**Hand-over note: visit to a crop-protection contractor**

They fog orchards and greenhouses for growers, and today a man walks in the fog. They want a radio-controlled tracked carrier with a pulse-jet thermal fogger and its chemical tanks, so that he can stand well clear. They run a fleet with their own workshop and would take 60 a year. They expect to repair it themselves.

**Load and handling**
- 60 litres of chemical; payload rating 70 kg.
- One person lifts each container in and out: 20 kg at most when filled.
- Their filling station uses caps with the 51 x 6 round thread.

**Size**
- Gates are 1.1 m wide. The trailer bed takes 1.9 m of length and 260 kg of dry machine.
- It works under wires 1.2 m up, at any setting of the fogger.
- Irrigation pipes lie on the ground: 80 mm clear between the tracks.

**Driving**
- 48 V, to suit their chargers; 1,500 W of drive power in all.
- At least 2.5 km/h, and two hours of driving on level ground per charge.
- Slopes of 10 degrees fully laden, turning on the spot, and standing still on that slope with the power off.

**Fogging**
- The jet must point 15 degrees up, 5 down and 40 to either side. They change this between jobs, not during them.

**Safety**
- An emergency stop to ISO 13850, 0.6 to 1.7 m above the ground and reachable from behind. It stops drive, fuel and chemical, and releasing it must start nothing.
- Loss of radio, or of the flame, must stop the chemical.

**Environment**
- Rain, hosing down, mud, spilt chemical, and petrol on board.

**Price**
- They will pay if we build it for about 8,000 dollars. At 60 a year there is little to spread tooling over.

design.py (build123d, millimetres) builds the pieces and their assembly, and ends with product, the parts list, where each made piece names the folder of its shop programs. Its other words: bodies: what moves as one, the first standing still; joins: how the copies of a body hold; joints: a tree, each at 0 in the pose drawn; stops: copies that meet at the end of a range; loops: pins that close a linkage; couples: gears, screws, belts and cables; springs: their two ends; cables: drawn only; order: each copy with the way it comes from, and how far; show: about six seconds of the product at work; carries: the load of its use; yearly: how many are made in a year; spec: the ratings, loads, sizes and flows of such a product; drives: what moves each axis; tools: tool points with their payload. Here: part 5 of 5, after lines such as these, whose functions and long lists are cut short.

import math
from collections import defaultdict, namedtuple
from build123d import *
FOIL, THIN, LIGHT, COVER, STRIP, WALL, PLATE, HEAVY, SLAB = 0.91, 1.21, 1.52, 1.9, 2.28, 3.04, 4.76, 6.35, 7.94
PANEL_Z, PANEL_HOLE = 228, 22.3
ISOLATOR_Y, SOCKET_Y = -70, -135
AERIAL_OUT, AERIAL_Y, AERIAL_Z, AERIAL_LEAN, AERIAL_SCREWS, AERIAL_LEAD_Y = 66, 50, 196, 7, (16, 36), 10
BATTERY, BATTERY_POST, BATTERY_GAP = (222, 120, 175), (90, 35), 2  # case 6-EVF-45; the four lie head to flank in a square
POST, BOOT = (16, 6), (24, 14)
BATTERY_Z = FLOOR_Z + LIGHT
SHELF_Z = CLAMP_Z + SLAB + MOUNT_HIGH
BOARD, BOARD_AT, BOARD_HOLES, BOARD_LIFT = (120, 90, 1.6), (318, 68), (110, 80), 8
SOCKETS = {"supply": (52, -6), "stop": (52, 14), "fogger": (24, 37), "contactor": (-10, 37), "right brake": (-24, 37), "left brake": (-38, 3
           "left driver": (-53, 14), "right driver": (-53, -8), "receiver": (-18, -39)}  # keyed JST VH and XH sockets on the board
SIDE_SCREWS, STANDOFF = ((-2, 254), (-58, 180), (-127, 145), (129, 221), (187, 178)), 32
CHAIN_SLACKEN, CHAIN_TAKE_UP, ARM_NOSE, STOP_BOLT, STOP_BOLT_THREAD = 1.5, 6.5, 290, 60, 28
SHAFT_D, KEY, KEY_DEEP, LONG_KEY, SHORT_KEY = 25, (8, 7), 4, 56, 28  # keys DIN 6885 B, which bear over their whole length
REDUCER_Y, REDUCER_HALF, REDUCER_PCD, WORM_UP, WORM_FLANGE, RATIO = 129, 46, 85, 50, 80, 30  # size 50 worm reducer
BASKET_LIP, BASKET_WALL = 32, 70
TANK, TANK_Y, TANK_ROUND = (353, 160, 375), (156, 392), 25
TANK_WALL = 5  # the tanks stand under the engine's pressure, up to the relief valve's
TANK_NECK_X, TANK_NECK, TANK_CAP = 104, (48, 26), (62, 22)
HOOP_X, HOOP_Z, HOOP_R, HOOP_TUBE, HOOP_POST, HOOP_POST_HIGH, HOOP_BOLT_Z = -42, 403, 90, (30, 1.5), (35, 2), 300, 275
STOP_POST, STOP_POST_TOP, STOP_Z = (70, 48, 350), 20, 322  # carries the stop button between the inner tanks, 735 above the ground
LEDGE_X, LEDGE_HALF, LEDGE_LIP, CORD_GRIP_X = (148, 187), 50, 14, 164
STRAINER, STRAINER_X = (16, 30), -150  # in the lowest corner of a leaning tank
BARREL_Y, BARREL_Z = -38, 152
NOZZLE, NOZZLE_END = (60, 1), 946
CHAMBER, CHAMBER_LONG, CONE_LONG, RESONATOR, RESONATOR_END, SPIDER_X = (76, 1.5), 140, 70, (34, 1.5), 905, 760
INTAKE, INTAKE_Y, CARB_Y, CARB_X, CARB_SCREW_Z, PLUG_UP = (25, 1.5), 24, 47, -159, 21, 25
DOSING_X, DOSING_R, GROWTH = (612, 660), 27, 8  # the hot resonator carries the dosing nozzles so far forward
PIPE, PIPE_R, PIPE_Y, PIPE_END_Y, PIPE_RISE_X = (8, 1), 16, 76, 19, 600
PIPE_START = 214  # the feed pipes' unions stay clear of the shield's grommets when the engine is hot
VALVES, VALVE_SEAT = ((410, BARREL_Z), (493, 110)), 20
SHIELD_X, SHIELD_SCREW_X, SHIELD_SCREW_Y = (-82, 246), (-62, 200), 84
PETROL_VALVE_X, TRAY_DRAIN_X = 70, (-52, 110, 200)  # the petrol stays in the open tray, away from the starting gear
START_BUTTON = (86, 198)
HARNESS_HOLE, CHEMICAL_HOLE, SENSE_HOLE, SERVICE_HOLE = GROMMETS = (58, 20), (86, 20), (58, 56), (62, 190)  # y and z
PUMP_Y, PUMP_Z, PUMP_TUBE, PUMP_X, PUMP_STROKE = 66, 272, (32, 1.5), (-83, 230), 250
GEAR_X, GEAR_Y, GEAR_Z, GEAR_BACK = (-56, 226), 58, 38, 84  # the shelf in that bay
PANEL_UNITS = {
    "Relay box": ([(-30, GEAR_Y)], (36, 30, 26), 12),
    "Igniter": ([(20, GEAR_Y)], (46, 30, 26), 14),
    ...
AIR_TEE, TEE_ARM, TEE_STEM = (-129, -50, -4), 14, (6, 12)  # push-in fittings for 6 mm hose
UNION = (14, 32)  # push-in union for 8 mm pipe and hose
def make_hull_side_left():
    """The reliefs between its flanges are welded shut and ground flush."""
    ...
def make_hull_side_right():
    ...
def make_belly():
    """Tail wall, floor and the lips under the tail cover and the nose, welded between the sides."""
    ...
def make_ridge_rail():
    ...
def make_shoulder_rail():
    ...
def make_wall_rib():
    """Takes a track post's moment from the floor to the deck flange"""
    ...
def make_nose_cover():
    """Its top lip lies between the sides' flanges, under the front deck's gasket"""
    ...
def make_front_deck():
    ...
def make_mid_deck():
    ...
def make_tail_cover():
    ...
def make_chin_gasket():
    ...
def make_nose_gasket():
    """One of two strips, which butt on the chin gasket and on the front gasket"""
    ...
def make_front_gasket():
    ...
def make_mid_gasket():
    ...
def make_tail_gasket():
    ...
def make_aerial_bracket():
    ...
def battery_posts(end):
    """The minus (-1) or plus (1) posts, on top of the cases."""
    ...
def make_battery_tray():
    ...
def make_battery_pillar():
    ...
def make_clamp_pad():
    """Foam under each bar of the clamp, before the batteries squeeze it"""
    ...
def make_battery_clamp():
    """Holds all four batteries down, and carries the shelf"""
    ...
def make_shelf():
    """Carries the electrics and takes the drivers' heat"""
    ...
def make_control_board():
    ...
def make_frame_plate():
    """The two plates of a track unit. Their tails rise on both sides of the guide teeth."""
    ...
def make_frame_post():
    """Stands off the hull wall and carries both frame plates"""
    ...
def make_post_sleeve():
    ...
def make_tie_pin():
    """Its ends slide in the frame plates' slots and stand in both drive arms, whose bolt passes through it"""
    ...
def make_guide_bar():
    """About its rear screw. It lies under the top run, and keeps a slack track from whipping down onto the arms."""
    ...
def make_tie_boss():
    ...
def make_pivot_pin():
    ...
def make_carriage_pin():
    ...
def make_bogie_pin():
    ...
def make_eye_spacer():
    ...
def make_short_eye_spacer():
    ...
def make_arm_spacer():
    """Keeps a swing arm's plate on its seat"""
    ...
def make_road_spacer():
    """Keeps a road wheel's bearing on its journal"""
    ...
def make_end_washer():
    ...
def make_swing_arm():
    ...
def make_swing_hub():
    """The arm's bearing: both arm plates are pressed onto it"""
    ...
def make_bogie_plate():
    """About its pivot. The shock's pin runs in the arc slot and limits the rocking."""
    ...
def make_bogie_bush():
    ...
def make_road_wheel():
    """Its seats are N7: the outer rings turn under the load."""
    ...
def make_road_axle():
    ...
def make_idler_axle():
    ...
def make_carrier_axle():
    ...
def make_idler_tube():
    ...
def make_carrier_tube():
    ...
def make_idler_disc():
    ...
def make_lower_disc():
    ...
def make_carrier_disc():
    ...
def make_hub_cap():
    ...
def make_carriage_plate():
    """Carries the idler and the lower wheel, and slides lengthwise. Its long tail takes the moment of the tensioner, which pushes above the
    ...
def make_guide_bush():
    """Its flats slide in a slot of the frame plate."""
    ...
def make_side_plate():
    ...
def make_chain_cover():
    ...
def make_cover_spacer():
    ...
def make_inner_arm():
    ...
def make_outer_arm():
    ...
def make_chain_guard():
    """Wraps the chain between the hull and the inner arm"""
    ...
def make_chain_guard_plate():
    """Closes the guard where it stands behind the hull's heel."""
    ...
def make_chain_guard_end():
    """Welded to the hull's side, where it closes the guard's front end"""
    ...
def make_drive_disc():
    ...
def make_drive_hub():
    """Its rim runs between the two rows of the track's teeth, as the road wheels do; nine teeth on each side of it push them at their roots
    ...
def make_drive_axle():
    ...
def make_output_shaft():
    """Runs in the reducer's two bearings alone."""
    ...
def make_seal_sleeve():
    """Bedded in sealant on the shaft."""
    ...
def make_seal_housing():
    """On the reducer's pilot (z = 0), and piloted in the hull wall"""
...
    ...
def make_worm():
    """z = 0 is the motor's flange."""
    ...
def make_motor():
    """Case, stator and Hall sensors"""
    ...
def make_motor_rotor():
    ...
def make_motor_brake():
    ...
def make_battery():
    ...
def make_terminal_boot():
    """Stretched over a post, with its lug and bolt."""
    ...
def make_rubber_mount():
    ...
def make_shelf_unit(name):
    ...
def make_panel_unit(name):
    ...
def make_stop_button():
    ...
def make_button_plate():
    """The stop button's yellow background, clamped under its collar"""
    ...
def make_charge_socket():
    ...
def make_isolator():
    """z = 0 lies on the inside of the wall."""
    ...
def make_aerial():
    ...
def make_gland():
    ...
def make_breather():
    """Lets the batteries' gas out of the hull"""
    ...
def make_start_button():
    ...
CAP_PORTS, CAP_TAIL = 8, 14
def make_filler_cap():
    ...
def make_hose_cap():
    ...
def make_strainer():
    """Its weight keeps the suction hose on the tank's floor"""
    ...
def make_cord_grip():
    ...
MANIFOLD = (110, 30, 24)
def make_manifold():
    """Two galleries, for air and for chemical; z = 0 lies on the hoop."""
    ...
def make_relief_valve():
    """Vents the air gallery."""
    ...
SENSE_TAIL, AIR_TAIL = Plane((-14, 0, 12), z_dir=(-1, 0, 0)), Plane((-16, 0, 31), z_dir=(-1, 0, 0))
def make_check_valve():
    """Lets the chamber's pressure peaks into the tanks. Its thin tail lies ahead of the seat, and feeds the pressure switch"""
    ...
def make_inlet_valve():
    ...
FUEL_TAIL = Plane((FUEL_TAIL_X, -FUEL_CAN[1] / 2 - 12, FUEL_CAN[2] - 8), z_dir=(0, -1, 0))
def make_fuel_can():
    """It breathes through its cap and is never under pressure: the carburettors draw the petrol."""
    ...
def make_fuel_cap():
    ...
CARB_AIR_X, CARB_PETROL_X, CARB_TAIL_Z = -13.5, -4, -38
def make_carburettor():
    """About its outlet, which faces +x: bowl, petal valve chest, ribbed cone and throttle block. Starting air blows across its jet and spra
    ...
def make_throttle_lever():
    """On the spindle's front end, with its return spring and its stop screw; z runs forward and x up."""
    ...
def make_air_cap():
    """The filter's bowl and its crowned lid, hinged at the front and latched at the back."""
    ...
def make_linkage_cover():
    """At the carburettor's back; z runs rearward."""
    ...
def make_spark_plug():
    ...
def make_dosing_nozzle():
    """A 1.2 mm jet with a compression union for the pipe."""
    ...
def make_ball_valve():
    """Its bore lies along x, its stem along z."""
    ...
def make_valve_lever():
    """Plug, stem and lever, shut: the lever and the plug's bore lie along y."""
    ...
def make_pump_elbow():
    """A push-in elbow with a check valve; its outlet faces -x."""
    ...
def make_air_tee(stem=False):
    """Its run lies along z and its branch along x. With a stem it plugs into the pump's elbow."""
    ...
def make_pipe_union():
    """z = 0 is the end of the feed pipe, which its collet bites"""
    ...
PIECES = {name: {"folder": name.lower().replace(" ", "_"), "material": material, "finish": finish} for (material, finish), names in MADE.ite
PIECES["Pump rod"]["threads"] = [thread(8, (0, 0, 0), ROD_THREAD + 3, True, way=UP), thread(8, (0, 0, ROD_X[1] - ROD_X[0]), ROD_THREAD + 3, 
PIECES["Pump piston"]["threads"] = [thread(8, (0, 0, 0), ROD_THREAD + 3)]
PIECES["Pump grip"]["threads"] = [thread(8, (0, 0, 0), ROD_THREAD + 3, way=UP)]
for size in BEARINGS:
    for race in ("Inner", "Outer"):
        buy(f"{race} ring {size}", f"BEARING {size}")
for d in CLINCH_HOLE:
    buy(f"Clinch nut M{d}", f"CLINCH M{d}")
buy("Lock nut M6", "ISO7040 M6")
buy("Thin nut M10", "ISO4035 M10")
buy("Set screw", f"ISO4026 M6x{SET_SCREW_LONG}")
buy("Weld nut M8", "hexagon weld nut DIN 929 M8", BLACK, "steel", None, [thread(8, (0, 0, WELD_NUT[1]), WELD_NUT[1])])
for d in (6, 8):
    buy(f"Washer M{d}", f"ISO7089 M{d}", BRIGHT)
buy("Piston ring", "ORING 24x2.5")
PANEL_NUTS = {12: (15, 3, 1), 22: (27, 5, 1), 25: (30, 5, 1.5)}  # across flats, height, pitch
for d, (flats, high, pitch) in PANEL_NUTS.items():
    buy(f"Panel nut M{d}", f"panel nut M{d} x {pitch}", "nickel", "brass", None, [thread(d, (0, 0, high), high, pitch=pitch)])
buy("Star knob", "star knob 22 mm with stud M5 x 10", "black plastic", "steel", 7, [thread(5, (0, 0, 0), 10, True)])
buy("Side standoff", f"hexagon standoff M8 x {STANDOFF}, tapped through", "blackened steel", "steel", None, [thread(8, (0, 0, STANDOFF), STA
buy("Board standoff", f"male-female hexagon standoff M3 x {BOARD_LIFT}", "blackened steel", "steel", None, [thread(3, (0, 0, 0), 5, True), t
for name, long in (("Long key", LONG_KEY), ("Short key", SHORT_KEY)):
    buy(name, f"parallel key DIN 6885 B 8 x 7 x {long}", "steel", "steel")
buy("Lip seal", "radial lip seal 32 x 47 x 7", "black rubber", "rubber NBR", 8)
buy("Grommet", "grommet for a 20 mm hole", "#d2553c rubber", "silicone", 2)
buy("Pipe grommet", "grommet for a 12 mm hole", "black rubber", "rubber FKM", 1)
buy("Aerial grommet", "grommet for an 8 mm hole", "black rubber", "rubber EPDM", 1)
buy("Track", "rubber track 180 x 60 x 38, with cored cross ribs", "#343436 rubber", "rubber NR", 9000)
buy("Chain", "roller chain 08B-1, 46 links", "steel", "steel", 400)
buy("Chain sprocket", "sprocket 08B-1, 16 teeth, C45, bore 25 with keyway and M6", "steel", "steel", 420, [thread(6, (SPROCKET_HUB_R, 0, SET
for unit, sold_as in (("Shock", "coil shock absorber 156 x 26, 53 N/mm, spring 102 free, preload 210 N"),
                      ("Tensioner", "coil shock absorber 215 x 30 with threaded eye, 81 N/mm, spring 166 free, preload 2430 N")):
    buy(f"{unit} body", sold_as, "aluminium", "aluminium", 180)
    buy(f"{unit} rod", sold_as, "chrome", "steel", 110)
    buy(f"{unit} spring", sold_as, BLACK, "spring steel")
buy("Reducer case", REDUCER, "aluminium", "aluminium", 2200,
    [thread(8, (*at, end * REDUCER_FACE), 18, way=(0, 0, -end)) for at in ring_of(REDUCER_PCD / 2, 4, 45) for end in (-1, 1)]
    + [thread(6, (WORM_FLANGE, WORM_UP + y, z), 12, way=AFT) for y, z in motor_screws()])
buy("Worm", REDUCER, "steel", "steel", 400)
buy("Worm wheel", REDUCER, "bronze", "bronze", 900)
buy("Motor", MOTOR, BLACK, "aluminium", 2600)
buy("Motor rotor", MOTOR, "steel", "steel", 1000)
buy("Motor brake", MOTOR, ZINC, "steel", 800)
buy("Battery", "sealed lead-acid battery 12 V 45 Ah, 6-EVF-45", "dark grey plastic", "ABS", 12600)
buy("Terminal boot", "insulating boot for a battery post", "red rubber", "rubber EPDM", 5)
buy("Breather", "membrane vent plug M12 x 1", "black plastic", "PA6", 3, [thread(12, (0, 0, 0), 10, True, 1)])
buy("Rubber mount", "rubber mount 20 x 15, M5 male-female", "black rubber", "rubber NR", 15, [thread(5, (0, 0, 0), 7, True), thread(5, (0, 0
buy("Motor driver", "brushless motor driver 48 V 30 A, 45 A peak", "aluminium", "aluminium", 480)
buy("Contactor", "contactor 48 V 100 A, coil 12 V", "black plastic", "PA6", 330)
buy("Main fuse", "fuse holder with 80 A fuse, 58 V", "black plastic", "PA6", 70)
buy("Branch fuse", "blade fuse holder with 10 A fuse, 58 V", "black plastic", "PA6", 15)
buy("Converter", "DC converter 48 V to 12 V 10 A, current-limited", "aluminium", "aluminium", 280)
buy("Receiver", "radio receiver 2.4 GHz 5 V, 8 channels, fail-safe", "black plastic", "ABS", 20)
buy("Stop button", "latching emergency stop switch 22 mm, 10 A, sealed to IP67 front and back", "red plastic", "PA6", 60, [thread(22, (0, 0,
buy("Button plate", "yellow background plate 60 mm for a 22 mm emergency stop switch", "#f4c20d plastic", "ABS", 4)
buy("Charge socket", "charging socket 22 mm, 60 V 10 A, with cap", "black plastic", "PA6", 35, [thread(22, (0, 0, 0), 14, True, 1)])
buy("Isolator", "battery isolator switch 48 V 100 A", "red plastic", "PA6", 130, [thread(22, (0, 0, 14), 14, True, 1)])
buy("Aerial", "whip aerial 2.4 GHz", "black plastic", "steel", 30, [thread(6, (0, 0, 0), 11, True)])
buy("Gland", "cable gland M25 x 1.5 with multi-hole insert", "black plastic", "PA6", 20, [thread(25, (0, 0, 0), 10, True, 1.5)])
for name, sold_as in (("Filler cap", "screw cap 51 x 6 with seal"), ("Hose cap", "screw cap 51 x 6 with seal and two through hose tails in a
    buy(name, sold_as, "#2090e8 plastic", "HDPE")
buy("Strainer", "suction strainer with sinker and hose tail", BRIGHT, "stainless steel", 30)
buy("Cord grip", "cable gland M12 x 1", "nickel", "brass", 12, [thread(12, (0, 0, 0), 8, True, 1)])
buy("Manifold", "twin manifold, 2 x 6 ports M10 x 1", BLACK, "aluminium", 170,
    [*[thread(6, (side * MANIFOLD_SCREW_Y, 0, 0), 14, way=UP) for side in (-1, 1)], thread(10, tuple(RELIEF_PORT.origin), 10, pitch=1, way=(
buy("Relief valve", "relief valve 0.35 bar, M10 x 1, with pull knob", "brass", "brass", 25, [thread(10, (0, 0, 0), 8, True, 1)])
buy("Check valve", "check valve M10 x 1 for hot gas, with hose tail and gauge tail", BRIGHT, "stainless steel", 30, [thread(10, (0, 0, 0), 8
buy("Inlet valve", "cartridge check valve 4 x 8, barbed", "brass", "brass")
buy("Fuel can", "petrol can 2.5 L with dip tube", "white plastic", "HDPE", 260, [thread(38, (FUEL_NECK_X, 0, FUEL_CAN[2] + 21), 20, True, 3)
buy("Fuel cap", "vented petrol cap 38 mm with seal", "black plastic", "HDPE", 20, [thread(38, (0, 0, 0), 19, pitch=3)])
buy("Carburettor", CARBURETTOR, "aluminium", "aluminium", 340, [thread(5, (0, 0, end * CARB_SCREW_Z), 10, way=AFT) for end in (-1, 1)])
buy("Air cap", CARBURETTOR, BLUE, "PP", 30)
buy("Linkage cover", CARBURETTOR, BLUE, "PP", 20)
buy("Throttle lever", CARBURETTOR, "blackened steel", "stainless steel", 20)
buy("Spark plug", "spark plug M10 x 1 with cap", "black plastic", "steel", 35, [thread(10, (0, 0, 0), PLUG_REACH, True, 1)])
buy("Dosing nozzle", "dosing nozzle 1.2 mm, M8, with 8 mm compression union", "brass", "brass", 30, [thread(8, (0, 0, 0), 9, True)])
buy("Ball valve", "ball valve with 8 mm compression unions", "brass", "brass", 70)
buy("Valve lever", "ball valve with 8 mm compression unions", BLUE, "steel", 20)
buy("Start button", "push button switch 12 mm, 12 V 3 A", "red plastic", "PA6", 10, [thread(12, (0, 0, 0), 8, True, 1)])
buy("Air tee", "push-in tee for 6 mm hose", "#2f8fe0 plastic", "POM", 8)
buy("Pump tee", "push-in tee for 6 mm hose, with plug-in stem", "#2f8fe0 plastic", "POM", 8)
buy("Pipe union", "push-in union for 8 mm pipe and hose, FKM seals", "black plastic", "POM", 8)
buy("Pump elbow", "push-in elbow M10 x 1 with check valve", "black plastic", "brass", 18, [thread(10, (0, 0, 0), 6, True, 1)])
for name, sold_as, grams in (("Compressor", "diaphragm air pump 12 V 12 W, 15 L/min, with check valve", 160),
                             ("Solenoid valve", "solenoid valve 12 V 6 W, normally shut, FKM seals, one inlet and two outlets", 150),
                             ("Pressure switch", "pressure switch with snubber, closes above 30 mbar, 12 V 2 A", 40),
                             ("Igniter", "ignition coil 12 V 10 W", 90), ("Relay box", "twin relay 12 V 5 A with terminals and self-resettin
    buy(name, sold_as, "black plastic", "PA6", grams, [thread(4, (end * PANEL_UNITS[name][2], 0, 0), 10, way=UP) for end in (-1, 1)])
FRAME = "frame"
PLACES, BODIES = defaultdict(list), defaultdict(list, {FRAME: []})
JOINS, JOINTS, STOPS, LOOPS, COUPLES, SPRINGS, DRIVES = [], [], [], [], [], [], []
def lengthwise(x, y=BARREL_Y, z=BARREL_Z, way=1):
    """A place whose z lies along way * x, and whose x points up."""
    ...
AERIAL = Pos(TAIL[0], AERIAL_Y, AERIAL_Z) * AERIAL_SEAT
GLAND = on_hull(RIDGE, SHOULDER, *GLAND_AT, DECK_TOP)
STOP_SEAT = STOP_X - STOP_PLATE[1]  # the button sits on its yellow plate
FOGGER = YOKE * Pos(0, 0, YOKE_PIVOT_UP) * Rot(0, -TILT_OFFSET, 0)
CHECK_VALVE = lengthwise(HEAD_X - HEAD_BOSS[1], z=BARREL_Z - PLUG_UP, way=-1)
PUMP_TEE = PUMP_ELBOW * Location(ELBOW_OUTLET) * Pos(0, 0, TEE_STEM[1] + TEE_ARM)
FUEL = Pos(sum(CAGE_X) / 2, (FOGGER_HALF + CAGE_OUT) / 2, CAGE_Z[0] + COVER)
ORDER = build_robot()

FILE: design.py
# ---- Wires and hoses

CABLES = []
RED_LEAD, BLACK_LEAD, GREY_HOSE, PINK_HOSE, GREEN_SLEEVE = "red rubber", "black rubber", "#aeb0b6 rubber", "#c4a29c rubber", "#1cb5a0 rubber"
CLEAR_TUBE = "#e6e8ec plastic"


def on_basket(*points):
    return [(FRAME, (basket_frame() * Pos(at)).position) for at in points]


def on_fogger(*points):
    return [("fogger", (FOGGER * Pos(at)).position) for at in points]


def cable(d, finish, *points):
    """A smooth run through points (x, y, z) on the frame, or (body, point)."""
    bodies, places = zip(*[at if len(at) == 2 else (FRAME, Vector(at)) for at in points])
    legs = [(b - a).normalized() for a, b in zip(places, places[1:])]
    ways = [(before + after).normalized() for before, after in zip(legs[:1] + legs, legs + legs[-1:])]
    CABLES.append({"d": d, "finish": finish, "through": [[body, [round(v, 1) for v in at], [round(v, 3) for v in way]] for body, at, way in zip(bodies, places, ways)]})


def through(hole, dy=0, dz=0, way=1):
    """Straight through a grommet in the side shield, inward (1) or outward (-1)."""
    return [(SHIELD_X[0] + x, hole[0] + dy, hole[1] + dz) for x in (-6, 6)][::way]


def plugged(socket):
    """Straight up from a socket of the control board."""
    x, y = (at + middle for at, middle in zip(SOCKETS[socket], BOARD_AT))
    return [(x, y, SHELF_Z + WALL + BOARD_LIFT + BOARD[2] + up) for up in (0, 16)]


def wire_hull():
    link, shelf, boot = BATTERY_Z + BATTERY[2] + POST[1], SHELF_Z + WALL, BOOT[0] / 2
    minuses, pluses = [[post + Vector(0, 0, POST[1]) for post in battery_posts(end)] for end in (-1, 1)]
    for k in (2, 3, 0):
        way = (minuses[(k + 1) % 4] - pluses[k]).normalized()
        cable(7, BLACK_LEAD, tuple(pluses[k] + way * boot), tuple(minuses[(k + 1) % 4] - way * boot))
    plus, minus = pluses[1], minuses[2]
    # Plus: battery, main fuse, isolator, contactor. Both end posts and all fuses lie behind the nose cover.
    cable(7, RED_LEAD, (plus.X + boot, plus.Y, link), (438, -32, link), (460, -32, 307), (439, -32, 328), (420, -32, 328))
    cable(7, RED_LEAD, (366, -32, shelf + 26), (362, -32, 349), (330, -38, 363), (175, -32, 386), (60, -34, 382), (-80, -40, 330), (-260, -58, 245), (-320, -60, PANEL_Z), (-345, -60, PANEL_Z))
    cable(7, RED_LEAD, (-345, -80, PANEL_Z), (-320, -76, PANEL_Z), (-285, -68, 252), (-200, -50, 310), (-60, -20, 362), (55, -14, 392), (95, -10, 382), (102, -10, shelf + 52))
    for side in (-1, 1):
        cable(5, RED_LEAD, (130, side * 12, shelf + 52), (134, side * 13, 374), (165, side * 10, 384), (228, side * 22, 376), (250, side * 42, 352), (243, side * 54, 330), (225, side * 56, 324))
        cable(5, BLACK_LEAD, (minus.X + side * 3, minus.Y + boot, link), (338 + side * 6, -100 + side * 6, 297), (280, side * 20 - 50, 301), (100, side * 40, 299), (58, side * 44, 299), (42, side * 50, 315),
              (58, side * 56, 331), (95, side * 56, 328))
        cable(9, BLACK_LEAD, (95, side * 100, 326), (60, side * 102, 326), (0, side * 114, 322), (-40, side * 121, 302), (-48, side * 121, 272))
        cable(5, BLACK_LEAD, (95, side * 114, 326), (60, side * 118, 328), (-10, side * 132, 330), (-58, side * 137, 305), (-66, side * 137, 272))
    # From the control board's sockets: brakes, drivers' inputs, contactor coil, converter, receiver
    cable(4, BLACK_LEAD, *plugged("left brake"), (260, 126, 349), (100, 148, 339), (20, 148, 305), (-3, 132, 275), (-5, REDUCER_Y, 255))
    cable(4, BLACK_LEAD, *plugged("right brake"), (293, 85, 354), (285, 0, 366), (250, -130, 352), (100, -148, 339), (20, -148, 305), (-3, -132, 275), (-5, -REDUCER_Y, 255))
    cable(4, BLACK_LEAD, *plugged("left driver"), (250, 88, 344), (236, 92, 334), (225, 92, 332))
    cable(4, BLACK_LEAD, *plugged("right driver"), (264, 42, 350), (262, 0, 350), (250, -70, 344), (238, -88, 332), (225, -92, 330))
    cable(3, BLACK_LEAD, *plugged("contactor"), (298, 88, 358), (255, 40, 364), (175, 26, 349), (152, 16, 346), (139, 14, 346))
    cable(5, BLACK_LEAD, (337, -66, 324), (348, -64, 330), (348, -48, 347), (352, 0, 352), (368, 44, 350), *plugged("supply")[::-1])
    cable(4, BLACK_LEAD, (300, -12, shelf + 14), (300, -10, 336), (300, 10, 349), *plugged("receiver")[::-1])
    # The converter and the charging socket, each through its branch fuse
    cable(5, RED_LEAD, (102, 10, shelf + 52), (104, 8, 378), (150, -2, 394), (300, -52, 370), (372, -72, 356), (390, -75, 346), (392, -75, shelf + 24))
    cable(3, RED_LEAD, (406, -75, shelf + 24), (404, -78, 344), (380, -88, 346), (355, -100, 328), (337, -102, 324))
    cable(3, BLACK_LEAD, (225, -104, 322), (244, -104, 322), (263, -104, 320))
    cable(5, RED_LEAD, (378, -32, shelf + 26), (380, -35, 350), (400, -75, 356), (406, -102, 347), (406, -105, shelf + 24))
    cable(3, RED_LEAD, (392, -105, shelf + 24), (390, -108, 345), (340, -140, 354), (60, -150, 360), (-150, -142, 315), (-290, SOCKET_Y, 268), (-335, SOCKET_Y + 3, PANEL_Z + 2), (-358, SOCKET_Y + 3, PANEL_Z))
    cable(3, BLACK_LEAD, (-358, SOCKET_Y - 3, PANEL_Z), (-335, SOCKET_Y - 3, PANEL_Z + 2), (-290, -128, 266), (-150, -158, 294), (20, -164, 298), (280, -164, 296), (minus.X - 11, minus.Y - 5, link))
    cable(3, BLACK_LEAD, (277, -18, 318), (255, -22, 322), (200, -34, 320), (60, -40, 344), (-120, -10, 280), *[(x, AERIAL_LEAD_Y, PANEL_Z) for x in (-340, -376, -395)], (-428, 22, 212),
          (FRAME, (AERIAL * Pos(6, -6, WALL + 4)).position))
    # Through the gland: the stop button's cable, and the fogger's harness, whose slack lies in a loop under the basket
    stop, harness = [[(FRAME, (GLAND * Pos(0, y, z)).position) for z in (-16, 0, 26, 30)] for y in (-5.2, 2.6)]
    grip = [(CORD_GRIP_X, 0, BASKET_WALL + z) for z in (-44, -10, 20, 32)]
    cable(5, BLACK_LEAD, *plugged("stop"), (352, 80, 354), (260, 84, 370), (90, 70, 374), (20, 42, 350), (-20, -4, 364), *stop,
          *on_basket((206, 6, -6), (197, 26, -14), (178, 28, -17), (165, 10, -6), *grip, (130, 0, 136), (-30, 0, 160), (-92, 0, 280), (STOP_SEAT + 68, 0, STOP_Z - 2), (STOP_SEAT + 48, 0, STOP_Z)))
    sleeve_ends = (-21, 18, 482), ("fogger", Vector(60, 36, 540))
    cable(10, BLACK_LEAD, *plugged("fogger"), (328, 90, 362), (280, 62, 376), (150, 52, 392), (30, 24, 358), (-16, -14, 360), *harness,
          (-33, -56, 470), (-46, -98, 450), (-86, -118, 420), (-136, -96, 412), (-148, -42, 412), (-116, 4, 422), (-66, 14, 446), sleeve_ends[0])
    cable(18, GREEN_SLEEVE, *sleeve_ends)
    cable(10, GREY_HOSE, sleeve_ends[1], *on_fogger((-122, 52, 6), *through(HARNESS_HOLE), (-56, GEAR_Y, 10), (-35, GEAR_Y, 16), (-30, GEAR_Y, GEAR_Z - 6), (-30, GEAR_Y, GEAR_Z)))


UNIT_TOP = {name: GEAR_Z + size[2] for name, (_, size, _) in PANEL_UNITS.items()}


def wire_fogger():
    """From the relay box: igniter, pressure switch, compressor, chemical valve, start button and petrol valve."""
    lid, button = UNIT_TOP["Relay box"], (SHIELD_X[1] - 18, *START_BUTTON)
    cable(4, BLACK_LEAD, *on_fogger((-18, 58, lid), (-14, 58, 76), (2, 58, 76), (6, 58, lid)))
    cable(4, BLACK_LEAD, *on_fogger((-24, 68, lid), (-14, 74, 80), (22, 76, 82), (52, 74, 78), (60, 68, lid)))
    cable(4, BLACK_LEAD, *on_fogger((-30, 60, lid), (-22, 64, 84), (30, 66, 90), (104, 66, 88), (116, 66, UNIT_TOP["Compressor"])))
    cable(4, RED_LEAD, *on_fogger((-26, 47, lid), (-14, 42, 80), (60, 41, 86), (150, 42, 86), (168, 44, 70), (170, 48, 54), (182, 54, 48)))
    cable(4, BLACK_LEAD, *on_fogger((-40, 66, lid), (-40, 74, 96), (-30, 98, 150), (80, 100, 200), (195, 88, 198), button))
    cable(4, BLACK_LEAD, *on_fogger((-48, 52, 54), *through(SENSE_HOLE, -3.5, -2, -1), (-104, 38, 48), (-100, 6, 34), (-72, -8, 22), (20, -22, 8), (PETROL_VALVE_X - 20, -28, 6)))
    cable(5, RED_LEAD, *on_fogger((20, 52, UNIT_TOP["Igniter"]), (14, 50, 130), (-20, 54, 182), *through(SERVICE_HOLE, -3.5, 3, -1), (-118, 48, 205),
                                  (-143, 8, 222), (-156, -34, 222), (-173, BARREL_Y, 204), (-176, BARREL_Y, BARREL_Z + PLUG_UP + 7)))


def lay_tank_hoses():
    rim, floor = LIGHT + TANK[2] + TANK_NECK[1], LIGHT + TANK_WALL + STRAINER[0] / 2
    top, block, crown = rim + 11, HOOP_X - (HOOP_TUBE[0] + MANIFOLD[2]) / 2, HOOP_Z + MANIFOLD[1] / 2
    sleeves = ((TANK_Y[1], (56, 362, 446), ((14, 334, 428), (-32, 300, 402), (-76, 254, 410), (-100, 190, 426), (-98, 128, 422), (-76, 86, 406), (block, MANIFOLD[0] / 2, HOOP_Z))),
               (TANK_Y[0], (56, 134, 450), ((14, 114, 438), (-28, 84, 432), (-58, 58, 432), (block, 46, crown))))
    for side in (-1, 1):
        for y, mouth, rest in sleeves:
            for port, finish in ((-1, GREY_HOSE), (1, PINK_HOSE)):
                start = y + port * CAP_PORTS
                run = (TANK_NECK_X, start, top), (TANK_NECK_X - 2, start - 1, top + 18), (84, (start + mouth[1]) / 2 + 3 + 2 * port, mouth[2] + 6), (mouth[0], mouth[1] + 4 * port, mouth[2])
                cable(7, finish, *on_basket(*[(x, side * out, z) for x, out, z in run]))
            cable(18, BLACK_LEAD, *on_basket(*[(x, side * out, z) for x, out, z in (mouth, *rest)]))
            suction = (TANK_NECK_X, y + CAP_PORTS, rim - CAP_TAIL), (TANK_NECK_X - 2, y + CAP_PORTS, 280), (40, y, 110), (-70, y, 62), (-98, y, 24), (STRAINER_X + STRAINER[1], y, floor)
            cable(7, PINK_HOSE, *on_basket(*[(x, side * out, z) for x, out, z in suction]))
    # The chemical: from the manifold, with a slack loop on the deck, through the solenoid valve to both feed pipes.
    # It hangs free, and the fuel cage brushes it aside as the fogger swings
    cable(16, BLACK_LEAD, *on_basket((block, 22, crown), (-46, 26, 434), (18, 36, 438), (90, 46, 444), (168, 54, 414), (212, 58, 358), (238, 60, 288), (251, 60, 210)),
          (-10, 60, 596), (-19, 60, 515), (-52, 52, 446), (-116, 30, 420), (-170, 84, 411), (-116, 138, 415), (-50, 112, 436))
    cable(8, GREY_HOSE, (-50, 112, 436), (20, 80, 500), *on_fogger((-120, 82, 6), *through(CHEMICAL_HOLE), (60, 86, 6), (160, 70, 4), (194, 60, 10), (202, GEAR_Y, GEAR_Z - 8), (202, GEAR_Y, GEAR_Z)))
    # These two loops let the side shield come off far enough to release the unions
    loops = (((192, 56, UNIT_TOP["Solenoid valve"]), (184, 54, 106), (150, 52, 122), (100, 52, 120), (70, 62, 148), (100, 74, 176), (160, PIPE_Y, 156)),
             ((210, 50, UNIT_TOP["Solenoid valve"]), (210, 48, 150), (170, 48, 192), (76, 52, 194), (42, 68, 152), (76, 80, 110), (160, PIPE_Y, 110)))
    for loop, (_, z) in zip(loops, VALVES):
        cable(8, GREY_HOSE, *on_fogger(*loop, (PIPE_START - UNION[1], PIPE_Y, z), (PIPE_START, PIPE_Y, z)))
    # Pressure for the tanks, from the engine's check valve through a PTFE tube, whose slack hangs between the inner tanks
    air = on_basket((50, -10, 430), (100, 4, 444), (160, 12, 450))
    cable(20, BLACK_LEAD, *on_basket((block, -14, crown), (-46, -18, 431), (4, -18, 424)), air[0])
    tail = tuple((CHECK_VALVE * Location(AIR_TAIL)).position)
    cable(14, GREEN_SLEEVE, *air)
    cable(6, GREY_HOSE, air[-1], *on_basket((168, 12, 450), (188, 12, 430), (168, 12, 410), (124, 12, 416)))
    cable(6, CLEAR_TUBE, *on_basket((124, 12, 416), (92, 12, 394), (78, 14, 270), (100, 14, 232), (122, 8, 270), (128, -6, 338), (150, -20, 362), (172, -28, 342), (188, -30, 300), (203, -30, 254)),
          *on_fogger((-247, -30, 98), (-214, -34, 80), (-188, -38, 70), (tail[0] - 3, BARREL_Y, 80), tail))

def lay_engine_hoses():
    near, far, tails = BARREL_Y - CARB_Y, BARREL_Y + CARB_Y, BARREL_Z + CARB_TAIL_Z
    # Starting air: compressor and hand pump, each behind its check valve, blow through two tees into both carburettors
    (x, y, z), air_x = AIR_TEE, CARB_X + CARB_AIR_X
    inlet, outlet = [tuple((PUMP_TEE * Pos(at)).position) for at in ((0, 0, TEE_ARM), (TEE_ARM, 0, 0))]
    cable(6, GREY_HOSE, *on_fogger((104, 52, UNIT_TOP["Compressor"]), (92, 52, 98), (40, 58, 112), (-10, 66, 165), *through(SERVICE_HOLE, 3, -3, -1), (-101, PUMP_Y, 194), inlet))
    cable(6, GREY_HOSE, *on_fogger(outlet, (-140, PUMP_Y, 214), (-150, 64, 170), (-140, 50, 70), (x - 3, 14, 8), (x, y + 32, z), (x, y + TEE_ARM, z)))
    cable(6, GREY_HOSE, *on_fogger((x, y - TEE_ARM, z), (x - 3, near + 2, z + 12), (-149, near, 54), (air_x + 3, near, tails - 20), (air_x, near, tails)))
    cable(6, GREY_HOSE, *on_fogger((x, y, z + TEE_ARM), (x - 4, y + 4, z + 34), (-156, -12, 62), (air_x + 2, far - 2, tails - 20), (air_x, far, tails)))
    # Petrol: from the vented can through the solenoid valve in the open tray to both carburettors
    valve, petrol_x, can = PETROL_VALVE_X - 20, CARB_X + CARB_PETROL_X, tuple((FUEL * Location(FUEL_TAIL)).position)
    cable(6, GREY_HOSE, *on_fogger(can, (-136, 84, 186), (-126, 70, 130), (-118, 36, 70), (-114, 2, 26), (-84, -18, 8), (-20, -24, -8), (valve, -26, -14)))
    for carburettor, lane in ((near, -52), (far, -40)):
        cable(6, GREY_HOSE, *on_fogger((valve, lane, -14), (-10, lane, 4), (-80, lane - 4, 46), (-134, (carburettor + lane) / 2, 68), (petrol_x + 4, carburettor, tails - 20), (petrol_x, carburettor, tails)))
    # The chamber's pressure, to the switch that proves the flame
    sense = tuple((CHECK_VALVE * Location(SENSE_TAIL)).position)
    cable(4, "white plastic", *on_fogger(sense, (-149, -32, 96), (-128, 10, 82), (-108, 54, 64), *through(SENSE_HOLE, 3, 3), (-56, 62, 76), (-20, 68, 98), (40, 66, 100), (64, 56, 90), (70, 52, UNIT_TOP["Pressure switch"])))


# Rails. 48 V from four 12 V 45 Ah batteries in series, through the 80 A fuse, the isolator and the contactor: two motor drivers, 18 A each and 37 A at the peak (10 mm2 leads,
#   6 mm2 to each driver); each driver feeds its motor by a three-core 4 mm2 cable, and reads its Hall sensors by a five-core one. The charging socket hangs on a 10 A branch fuse.
# 12 V 10 A from the converter, which is fed ahead of the contactor through a 10 A branch fuse: the control board, and from its six transistor outputs the contactor's coil (0.5 A), both brakes (1 A each),
#   and by the green harness (eight cores of 0.75 mm2) the fogger's two solenoid valves (0.5 A each) and, through its 4 A fuse and two relays, compressor and igniter (2 A): 5.9 A in all.
# The pressure switch lies in the chemical valve's plus lead, so the chemical stops when the flame goes out. The board reads the same contact, and shuts the petrol unless it is starting.
# 5 V 0.5 A from the board's regulator: its controller and the receiver. The drivers take speed and direction from the board by a four-core cable each.
# The stop button (two cores of 1 mm2) lies in the board's supply to coil, brakes, relays and valves: pressed, it drops the contactor, lets the brakes fall in and shuts fuel and chemical off.
#   The board senses that supply and latches all outputs off when it fails, so releasing the button starts nothing: the operator arms the robot anew from the transmitter, sticks at rest.
# The coils' leads end in two-way VH plugs, the converter's in a three-way one (1 minus, 3 plus) and the stop button's in a four-way one (ways 1 and 4).
# Hoses that run together in a sleeve, and the cores of a cable, are drawn as one.
wire_hull()
wire_fogger()
lay_tank_hoses()
lay_engine_hoses()


def copies(name, piece):
    return [at * piece for at in PLACES[name]]


if __name__ == "__main__":
    assembly = Compound(children=[
        *copies("Belly", make_belly()),  # Belly
        *copies("Hull side left", make_hull_side_left()),  # Hull side left
        *copies("Wall rib", make_wall_rib()),  # Wall rib
        *copies("Chain guard end", make_chain_guard_end()),  # Chain guard end
        *copies("Hull side right", make_hull_side_right()),  # Hull side right
        *copies("Battery tray", make_battery_tray()),  # Battery tray
        *copies("Ridge rail", make_ridge_rail()),  # Ridge rail
        *copies("Shoulder rail", make_shoulder_rail()),  # Shoulder rail
        *copies("Aerial bracket", make_aerial_bracket()),  # Aerial bracket
        *copies("Seal housing", make_seal_housing()),  # Seal housing
        *copies("Frame plate", make_frame_plate()),  # Frame plate
        *copies("Frame post", make_frame_post()),  # Frame post
        *copies("Post sleeve", make_post_sleeve()),  # Post sleeve
        *copies("Tie pin", make_tie_pin()),  # Tie pin
        *copies("Pivot pin", make_pivot_pin()),  # Pivot pin
        *copies("Eye spacer", make_eye_spacer()),  # Eye spacer
        *copies("Swing arm", make_swing_arm()),  # Swing arm
        *copies("Swing hub", make_swing_hub()),  # Swing hub
        *copies("Bogie plate", make_bogie_plate()),  # Bogie plate
        *copies("Bogie bush", make_bogie_bush()),  # Bogie bush
        *copies("Road wheel", make_road_wheel()),  # Road wheel
        *copies("Road axle", make_road_axle()),  # Road axle
        *copies("Road spacer", make_road_spacer()),  # Road spacer
        *copies("Bogie pin", make_bogie_pin()),  # Bogie pin
        *copies("Arm spacer", make_arm_spacer()),  # Arm spacer
        *copies("Carriage plate", make_carriage_plate()),  # Carriage plate
        *copies("Idler tube", make_idler_tube()),  # Idler tube
        *copies("Idler axle", make_idler_axle()),  # Idler axle
        *copies("Carriage pin", make_carriage_pin()),  # Carriage pin
        *copies("Short eye spacer", make_short_eye_spacer()),  # Short eye spacer
        *copies("Carrier tube", make_carrier_tube()),  # Carrier tube
        *copies("Carrier axle", make_carrier_axle()),  # Carrier axle
        *copies("End washer", make_end_washer()),  # End washer
        *copies("Guide bush", make_guide_bush()),  # Guide bush
        *copies("Idler disc", make_idler_disc()),  # Idler disc
        *copies("Hub cap", make_hub_cap()),  # Hub cap
        *copies("Lower disc", make_lower_disc()),  # Lower disc
        *copies("Carrier disc", make_carrier_disc()),  # Carrier disc
        *copies("Inner arm", make_inner_arm()),  # Inner arm
        *copies("Output shaft", make_output_shaft()),  # Output shaft
        *copies("Drive hub", make_drive_hub()),  # Drive hub
        *copies("Drive disc", make_drive_disc()),  # Drive disc
        *copies("Guide bar", make_guide_bar()),  # Guide bar
        *copies("Tie boss", make_tie_boss()),  # Tie boss
        *copies("Drive axle", make_drive_axle()),  # Drive axle
        *copies("Outer arm", make_outer_arm()),  # Outer arm
        *copies("Seal sleeve", make_seal_sleeve()),  # Seal sleeve
        *copies("Chain guard", make_chain_guard()),  # Chain guard
        *copies("Chain guard plate", make_chain_guard_plate()),  # Chain guard plate
        *copies("Cover spacer", make_cover_spacer()),  # Cover spacer
        *copies("Side plate", make_side_plate()),  # Side plate
        *copies("Chain cover", make_chain_cover()),  # Chain cover
        *copies("Battery pillar", make_battery_pillar()),  # Battery pillar
        *copies("Battery clamp", make_battery_clamp()),  # Battery clamp
        *copies("Clamp pad", make_clamp_pad()),  # Clamp pad
        *copies("Shelf", make_shelf()),  # Shelf
        *copies("Control board", make_control_board()),  # Control board
        *copies("Nose cover", make_nose_cover()),  # Nose cover
        *copies("Chin gasket", make_chin_gasket()),  # Chin gasket
        *copies("Nose gasket", make_nose_gasket()),  # Nose gasket
        *copies("Front gasket", make_front_gasket()),  # Front gasket
        *copies("Mid gasket", make_mid_gasket()),  # Mid gasket
        *copies("Tail gasket", make_tail_gasket()),  # Tail gasket
        *copies("Front deck", make_front_deck()),  # Front deck
        *copies("Tail cover", make_tail_cover()),  # Tail cover
        *copies("Mid deck", make_mid_deck()),  # Mid deck
        *copies("Bridge", make_bridge()),  # Bridge
        *copies("Bridge leg left", make_bridge_leg_left()),  # Bridge leg left
        *copies("Bridge leg right", make_bridge_leg_right()),  # Bridge leg right
        *copies("Turn disc", make_turn_disc()),  # Turn disc
        *copies("Yoke", make_yoke()),  # Yoke
        *copies("King pin", make_king_pin()),  # King pin
        *copies("Cradle", make_cradle()),  # Cradle
        *copies("Tilt boss", make_tilt_boss()),  # Tilt boss
        *copies("Cradle bed", make_cradle_bed()),  # Cradle bed
        *copies("Tilt bush", make_tilt_bush()),  # Tilt bush
        *copies("Basket bracket left", make_basket_bracket_left()),  # Basket bracket left
        *copies("Basket bracket right", make_basket_bracket_right()),  # Basket bracket right
        *copies("Basket floor", make_basket_floor()),  # Basket floor
        *copies("Tank stop", make_tank_stop()),  # Tank stop
        *copies("Basket divider", make_basket_divider()),  # Basket divider
        *copies("Basket side", make_basket_side()),  # Basket side
        *copies("Hoop post", make_hoop_post()),  # Hoop post
        *copies("Basket ledge", make_basket_ledge()),  # Basket ledge
        *copies("Stop post", make_stop_post()),  # Stop post
        *copies("Tank", make_tank()),  # Tank
        *copies("Hoop", make_hoop()),  # Hoop
        *copies("Trough", make_trough()),  # Trough
        *copies("Saddle", make_saddle()),  # Saddle
        *copies("Jacket guard", make_jacket_guard()),  # Jacket guard
        *copies("Front plate", make_front_plate()),  # Front plate
        *copies("Hood", make_hood()),  # Hood
        *copies("Barrel guard", make_barrel_guard()),  # Barrel guard
        *copies("Guard ring", make_guard_ring()),  # Guard ring
        *copies("Shroud", make_shroud()),  # Shroud
        *copies("Shroud cap", make_shroud_cap()),  # Shroud cap
        *copies("Shroud flange", make_shroud_flange()),  # Shroud flange
        *copies("Shroud post", make_shroud_post()),  # Shroud post
        *copies("Nozzle tube", make_nozzle_tube()),  # Nozzle tube
        *copies("Chamber head", make_chamber_head()),  # Chamber head
        *copies("Chamber", make_chamber()),  # Chamber
        *copies("Chamber cone", make_chamber_cone()),  # Chamber cone
        *copies("Resonator", make_resonator()),  # Resonator
        *copies("Head boss", make_head_boss()),  # Head boss
        *copies("Spider", make_spider()),  # Spider
        *copies("Dosing boss", make_dosing_boss()),  # Dosing boss
        *copies("Intake tube", make_intake_tube()),  # Intake tube
        *copies("Carburettor flange", make_carburettor_flange()),  # Carburettor flange
        *copies("Base tray", make_base_tray()),  # Base tray
        *copies("Panel", make_panel()),  # Panel
        *copies("Side shield", make_side_shield()),  # Side shield
        *copies("Upper feed pipe", make_upper_feed_pipe()),  # Upper feed pipe
        *copies("Lower feed pipe", make_lower_feed_pipe()),  # Lower feed pipe
        *copies("Upper dosing pipe", make_upper_dosing_pipe()),  # Upper dosing pipe
        *copies("Lower dosing pipe", make_lower_dosing_pipe()),  # Lower dosing pipe
        *copies("Pump bracket", make_pump_bracket()),  # Pump bracket
        *copies("Cage back", make_cage_back()),  # Cage back
        *copies("Cage front", make_cage_front()),  # Cage front
        *copies("Gear shelf", make_gear_shelf()),  # Gear shelf
        *copies("Strap sleeve", make_strap_sleeve()),  # Strap sleeve
        *copies("Strap", make_strap()),  # Strap
        *copies("Pump barrel", make_pump_barrel()),  # Pump barrel
        *copies("Pump lug", make_pump_lug()),  # Pump lug
        *copies("Pump head", make_pump_head()),  # Pump head
        *copies("Pump piston", make_pump_piston()),  # Pump piston
        *copies("Pump rod", make_pump_rod()),  # Pump rod
        *copies("Pump guide", make_pump_guide()),  # Pump guide
        *copies("Pump grip", make_pump_grip()),  # Pump grip
        *copies("Stop button", make_stop_button()),  # Stop button
        *copies("Button plate", make_button_plate()),  # Button plate
        *copies("Charge socket", make_charge_socket()),  # Charge socket
        *copies("Isolator", make_isolator()),  # Isolator
        *copies("Aerial grommet", make_aerial_grommet()),  # Aerial grommet
        *copies("Aerial", make_aerial()),  # Aerial
        *copies("Reducer case", make_reducer_case()),  # Reducer case
        *copies("Worm", make_worm()),  # Worm
        *copies("Worm wheel", make_worm_wheel()),  # Worm wheel
        *copies("Lip seal", make_lip_seal()),  # Lip seal
        *copies("Shock spring", make_shock_spring(SHOCK)),  # Shock spring
        *copies("Shock rod", make_shock_rod(SHOCK)),  # Shock rod
        *copies("Shock body", make_shock_body(SHOCK)),  # Shock body
        *copies("Tensioner spring", make_shock_spring(TENSIONER)),  # Tensioner spring
        *copies("Tensioner rod", make_shock_rod(TENSIONER)),  # Tensioner rod
        *copies("Tensioner body", make_shock_body(TENSIONER)),  # Tensioner body
        *copies("Side standoff", make_nut(8, 13, STANDOFF)),  # Side standoff
        *copies("Long key", make_key(LONG_KEY)),  # Long key
        *copies("Short key", make_key(SHORT_KEY)),  # Short key
        *copies("Chain sprocket", make_chain_sprocket()),  # Chain sprocket
        *copies("Chain", make_chain()),  # Chain
        *copies("Track", make_track()),  # Track
        *copies("Motor", make_motor()),  # Motor
        *copies("Motor rotor", make_motor_rotor()),  # Motor rotor
        *copies("Motor brake", make_motor_brake()),  # Motor brake
        *copies("Battery", make_battery()),  # Battery
        *copies("Terminal boot", make_terminal_boot()),  # Terminal boot
        *copies("Rubber mount", make_rubber_mount()),  # Rubber mount
        *copies("Motor driver", make_shelf_unit("Motor driver")),  # Motor driver
        *copies("Contactor", make_shelf_unit("Contactor")),  # Contactor
        *copies("Main fuse", make_shelf_unit("Main fuse")),  # Main fuse
        *copies("Branch fuse", make_shelf_unit("Branch fuse")),  # Branch fuse
        *copies("Converter", make_shelf_unit("Converter")),  # Converter
        *copies("Receiver", make_shelf_unit("Receiver")),  # Receiver
        *copies("Board standoff", make_board_standoff()),  # Board standoff
        *copies("Gland", make_gland()),  # Gland
        *copies("Breather", make_breather()),  # Breather
        *copies("Filler cap", make_filler_cap()),  # Filler cap
        *copies("Hose cap", make_hose_cap()),  # Hose cap
        *copies("Strainer", make_strainer()),  # Strainer
        *copies("Cord grip", make_cord_grip()),  # Cord grip
        *copies("Manifold", make_manifold()),  # Manifold
        *copies("Relief valve", make_relief_valve()),  # Relief valve
        *copies("Spark plug", make_spark_plug()),  # Spark plug
        *copies("Check valve", make_check_valve()),  # Check valve
        *copies("Carburettor", make_carburettor()),  # Carburettor
        *copies("Air cap", make_air_cap()),  # Air cap
        *copies("Linkage cover", make_linkage_cover()),  # Linkage cover
        *copies("Throttle lever", make_throttle_lever()),  # Throttle lever
        *copies("Dosing nozzle", make_dosing_nozzle()),  # Dosing nozzle
        *copies("Compressor", make_panel_unit("Compressor")),  # Compressor
        *copies("Solenoid valve", make_panel_unit("Solenoid valve")),  # Solenoid valve
        *copies("Igniter", make_panel_unit("Igniter")),  # Igniter
        *copies("Relay box", make_panel_unit("Relay box")),  # Relay box
        *copies("Pressure switch", make_panel_unit("Pressure switch")),  # Pressure switch
        *copies("Pipe grommet", make_pipe_grommet()),  # Pipe grommet
        *copies("Start button", make_start_button()),  # Start button
        *copies("Grommet", make_grommet()),  # Grommet
        *copies("Ball valve", make_ball_valve()),  # Ball valve
        *copies("Valve lever", make_valve_lever()),  # Valve lever
        *copies("Pump elbow", make_pump_elbow()),  # Pump elbow
        *copies("Pump tee", make_air_tee(stem=True)),  # Pump tee
        *copies("Air tee", make_air_tee()),  # Air tee
        *copies("Pipe union", make_pipe_union()),  # Pipe union
        *copies("Piston ring", make_o_ring()),  # Piston ring
        *copies("Inlet valve", make_inlet_valve()),  # Inlet valve
        *copies("Fuel can", make_fuel_can()),  # Fuel can
        *copies("Fuel cap", make_fuel_cap()),  # Fuel cap
        *copies("Button screw M4x8", make_button_screw(4, 8)),  # Button screw M4x8
        *copies("Button screw M4x10", make_button_screw(4, 10)),  # Button screw M4x10
        *copies("Button screw M5x8", make_button_screw(5, 8)),  # Button screw M5x8
        *copies("Button screw M5x10", make_button_screw(5, 10)),  # Button screw M5x10
        *copies("Button screw M5x20", make_button_screw(5, 20)),  # Button screw M5x20
        *copies("Button screw M6x10", make_button_screw(6, 10)),  # Button screw M6x10
        *copies("Button screw M6x12", make_button_screw(6, 12)),  # Button screw M6x12
        *copies("Button screw M6x16", make_button_screw(6, 16)),  # Button screw M6x16
        *copies("Button screw M6x20", make_button_screw(6, 20)),  # Button screw M6x20
        *copies("Button screw M6x45", make_button_screw(6, 45)),  # Button screw M6x45
        *copies("Button screw M8x16", make_button_screw(8, 16)),  # Button screw M8x16
        *copies("Button screw M8x20", make_button_screw(8, 20)),  # Button screw M8x20
        *copies("Button screw M8x25", make_button_screw(8, 25)),  # Button screw M8x25
        *copies("Button screw M8x30", make_button_screw(8, 30)),  # Button screw M8x30
        *copies("Button screw M8x40", make_button_screw(8, 40)),  # Button screw M8x40
        *copies("Cap screw M3x6", make_cap_screw(3, 6)),  # Cap screw M3x6
        *copies("Cap screw M6x20", make_cap_screw(6, 20)),  # Cap screw M6x20
        *copies("Cap screw M6x35", make_cap_screw(6, 35)),  # Cap screw M6x35
        *copies("Cap screw M8x20", make_cap_screw(8, 20)),  # Cap screw M8x20
        *copies("Cap screw M8x30", make_cap_screw(8, 30)),  # Cap screw M8x30
        *copies("Cap screw M8x140", make_cap_screw(8, 140)),  # Cap screw M8x140
        *copies("Clinch nut M4", make_clinch_nut(4)),  # Clinch nut M4
        *copies("Clinch nut M5", make_clinch_nut(5)),  # Clinch nut M5
        *copies("Clinch nut M6", make_clinch_nut(6)),  # Clinch nut M6
        *copies("Flange screw M5x12", make_flange_screw(5, 12)),  # Flange screw M5x12
        *copies("Flange screw M5x16", make_flange_screw(5, 16)),  # Flange screw M5x16
        *copies("Flange screw M8x16", make_flange_screw(8, 16)),  # Flange screw M8x16
        *copies("Hex bolt M5x12", make_hex_bolt(5, 12)),  # Hex bolt M5x12
        *copies("Hex bolt M10x25", make_hex_bolt(10, 25)),  # Hex bolt M10x25
        *copies("Hex bolt M10x60", make_hex_bolt(10, STOP_BOLT)),  # Hex bolt M10x60
        *copies("Inner ring 6001", make_bearing_ring("6001", outer=False)),  # Inner ring 6001
        *copies("Inner ring 6004", make_bearing_ring("6004", outer=False)),  # Inner ring 6004
        *copies("Inner ring 6205", make_bearing_ring("6205", outer=False)),  # Inner ring 6205
        *copies("Inner ring 6901", make_bearing_ring("6901", outer=False)),  # Inner ring 6901
        *copies("Lock nut M6", make_nut(6, 10, 7)),  # Lock nut M6
        *copies("Outer ring 6001", make_bearing_ring("6001", outer=True)),  # Outer ring 6001
        *copies("Outer ring 6004", make_bearing_ring("6004", outer=True)),  # Outer ring 6004
        *copies("Outer ring 6205", make_bearing_ring("6205", outer=True)),  # Outer ring 6205
        *copies("Outer ring 6901", make_bearing_ring("6901", outer=True)),  # Outer ring 6901
        *copies("Panel nut M12", make_nut(12, *PANEL_NUTS[12][:2])),  # Panel nut M12
        *copies("Panel nut M22", make_nut(22, *PANEL_NUTS[22][:2])),  # Panel nut M22
        *copies("Panel nut M25", make_nut(25, *PANEL_NUTS[25][:2])),  # Panel nut M25
        *copies("Set screw", make_set_screw()),  # Set screw
        *copies("Star knob", make_star_knob()),  # Star knob
        *copies("Thin nut M10", make_nut(10, 16, 5)),  # Thin nut M10
        *copies("Washer M6", make_washer(6)),  # Washer M6
        *copies("Washer M8", make_washer(8)),  # Washer M8
        *copies("Weld nut M8", make_nut(8, *WELD_NUT)),  # Weld nut M8
    ])


def in_fogger(*point):
    return list((FOGGER * Pos(point)).position)

product = {
    "name": "Tracked fogging robot",
    "yearly": 60,
    "pieces": PIECES,
    "bodies": BODIES,
    "joins": JOINS,
    "joints": JOINTS,
    "stops": STOPS,
    "loops": LOOPS,
    "couples": COUPLES,
    "springs": SPRINGS,
    "drives": DRIVES,
    "tools": [{"on": "Basket floor-1", "at": list((basket_frame() * Pos(0, 0, TANK[2] / 2)).position), "payload_kg": 70},  # brimful; 60 litres leave an air cushion in the tanks
              {"on": "Nozzle tube-1", "at": list((FOGGER * lengthwise(NOZZLE_END)).position), "payload_kg": 0}],
    "cables": CABLES,
    "order": ORDER,
    "show": [
        {"move": {"left track": 360, "right track": 360, "tilt": 18, "pump": PUMP_STROKE}, "seconds": 1.6},
        {"move": {"pump": 0, "upper valve": 90, "lower valve": 90}, "seconds": 0.8},
        {"move": {"left track": 180, "right track": 540, "azimuth": 35, "tilt": 10}, "seconds": 1.2},
        {"move": {"left track": 720, "right track": 720, "azimuth": -35}, "seconds": 1.6},
        {"move": {"azimuth": 0, "tilt": 0, "upper valve": 0, "lower valve": 0}, "seconds": 1},
    ],
    "carries": [{"on": ["Basket floor-1"], "newtons": 700}],
    "spec": {
        "grams": 200000,
        "volts": 48,
        "watts": 1500,
        "flows": [
            {"of": "air", "bar": 0.3, "in": in_fogger(CARB_X + 1, BARREL_Y - CARB_Y, BARREL_Z), "out": in_fogger(RESONATOR_END - 2, BARREL_Y, BARREL_Z), "bore": 18},
            *[{"of": "water", "bar": 0.3, "in": in_fogger(PIPE_START + 2, PIPE_Y, z), "out": in_fogger(x, PIPE_END_Y - 10, BARREL_Z), "open": {valve: 90}, "shut": {valve: 0}, "bore": 4}
              for valve, (_, z), x in zip(("upper valve", "lower valve"), VALVES, DOSING_X)],
        ],
    },
}
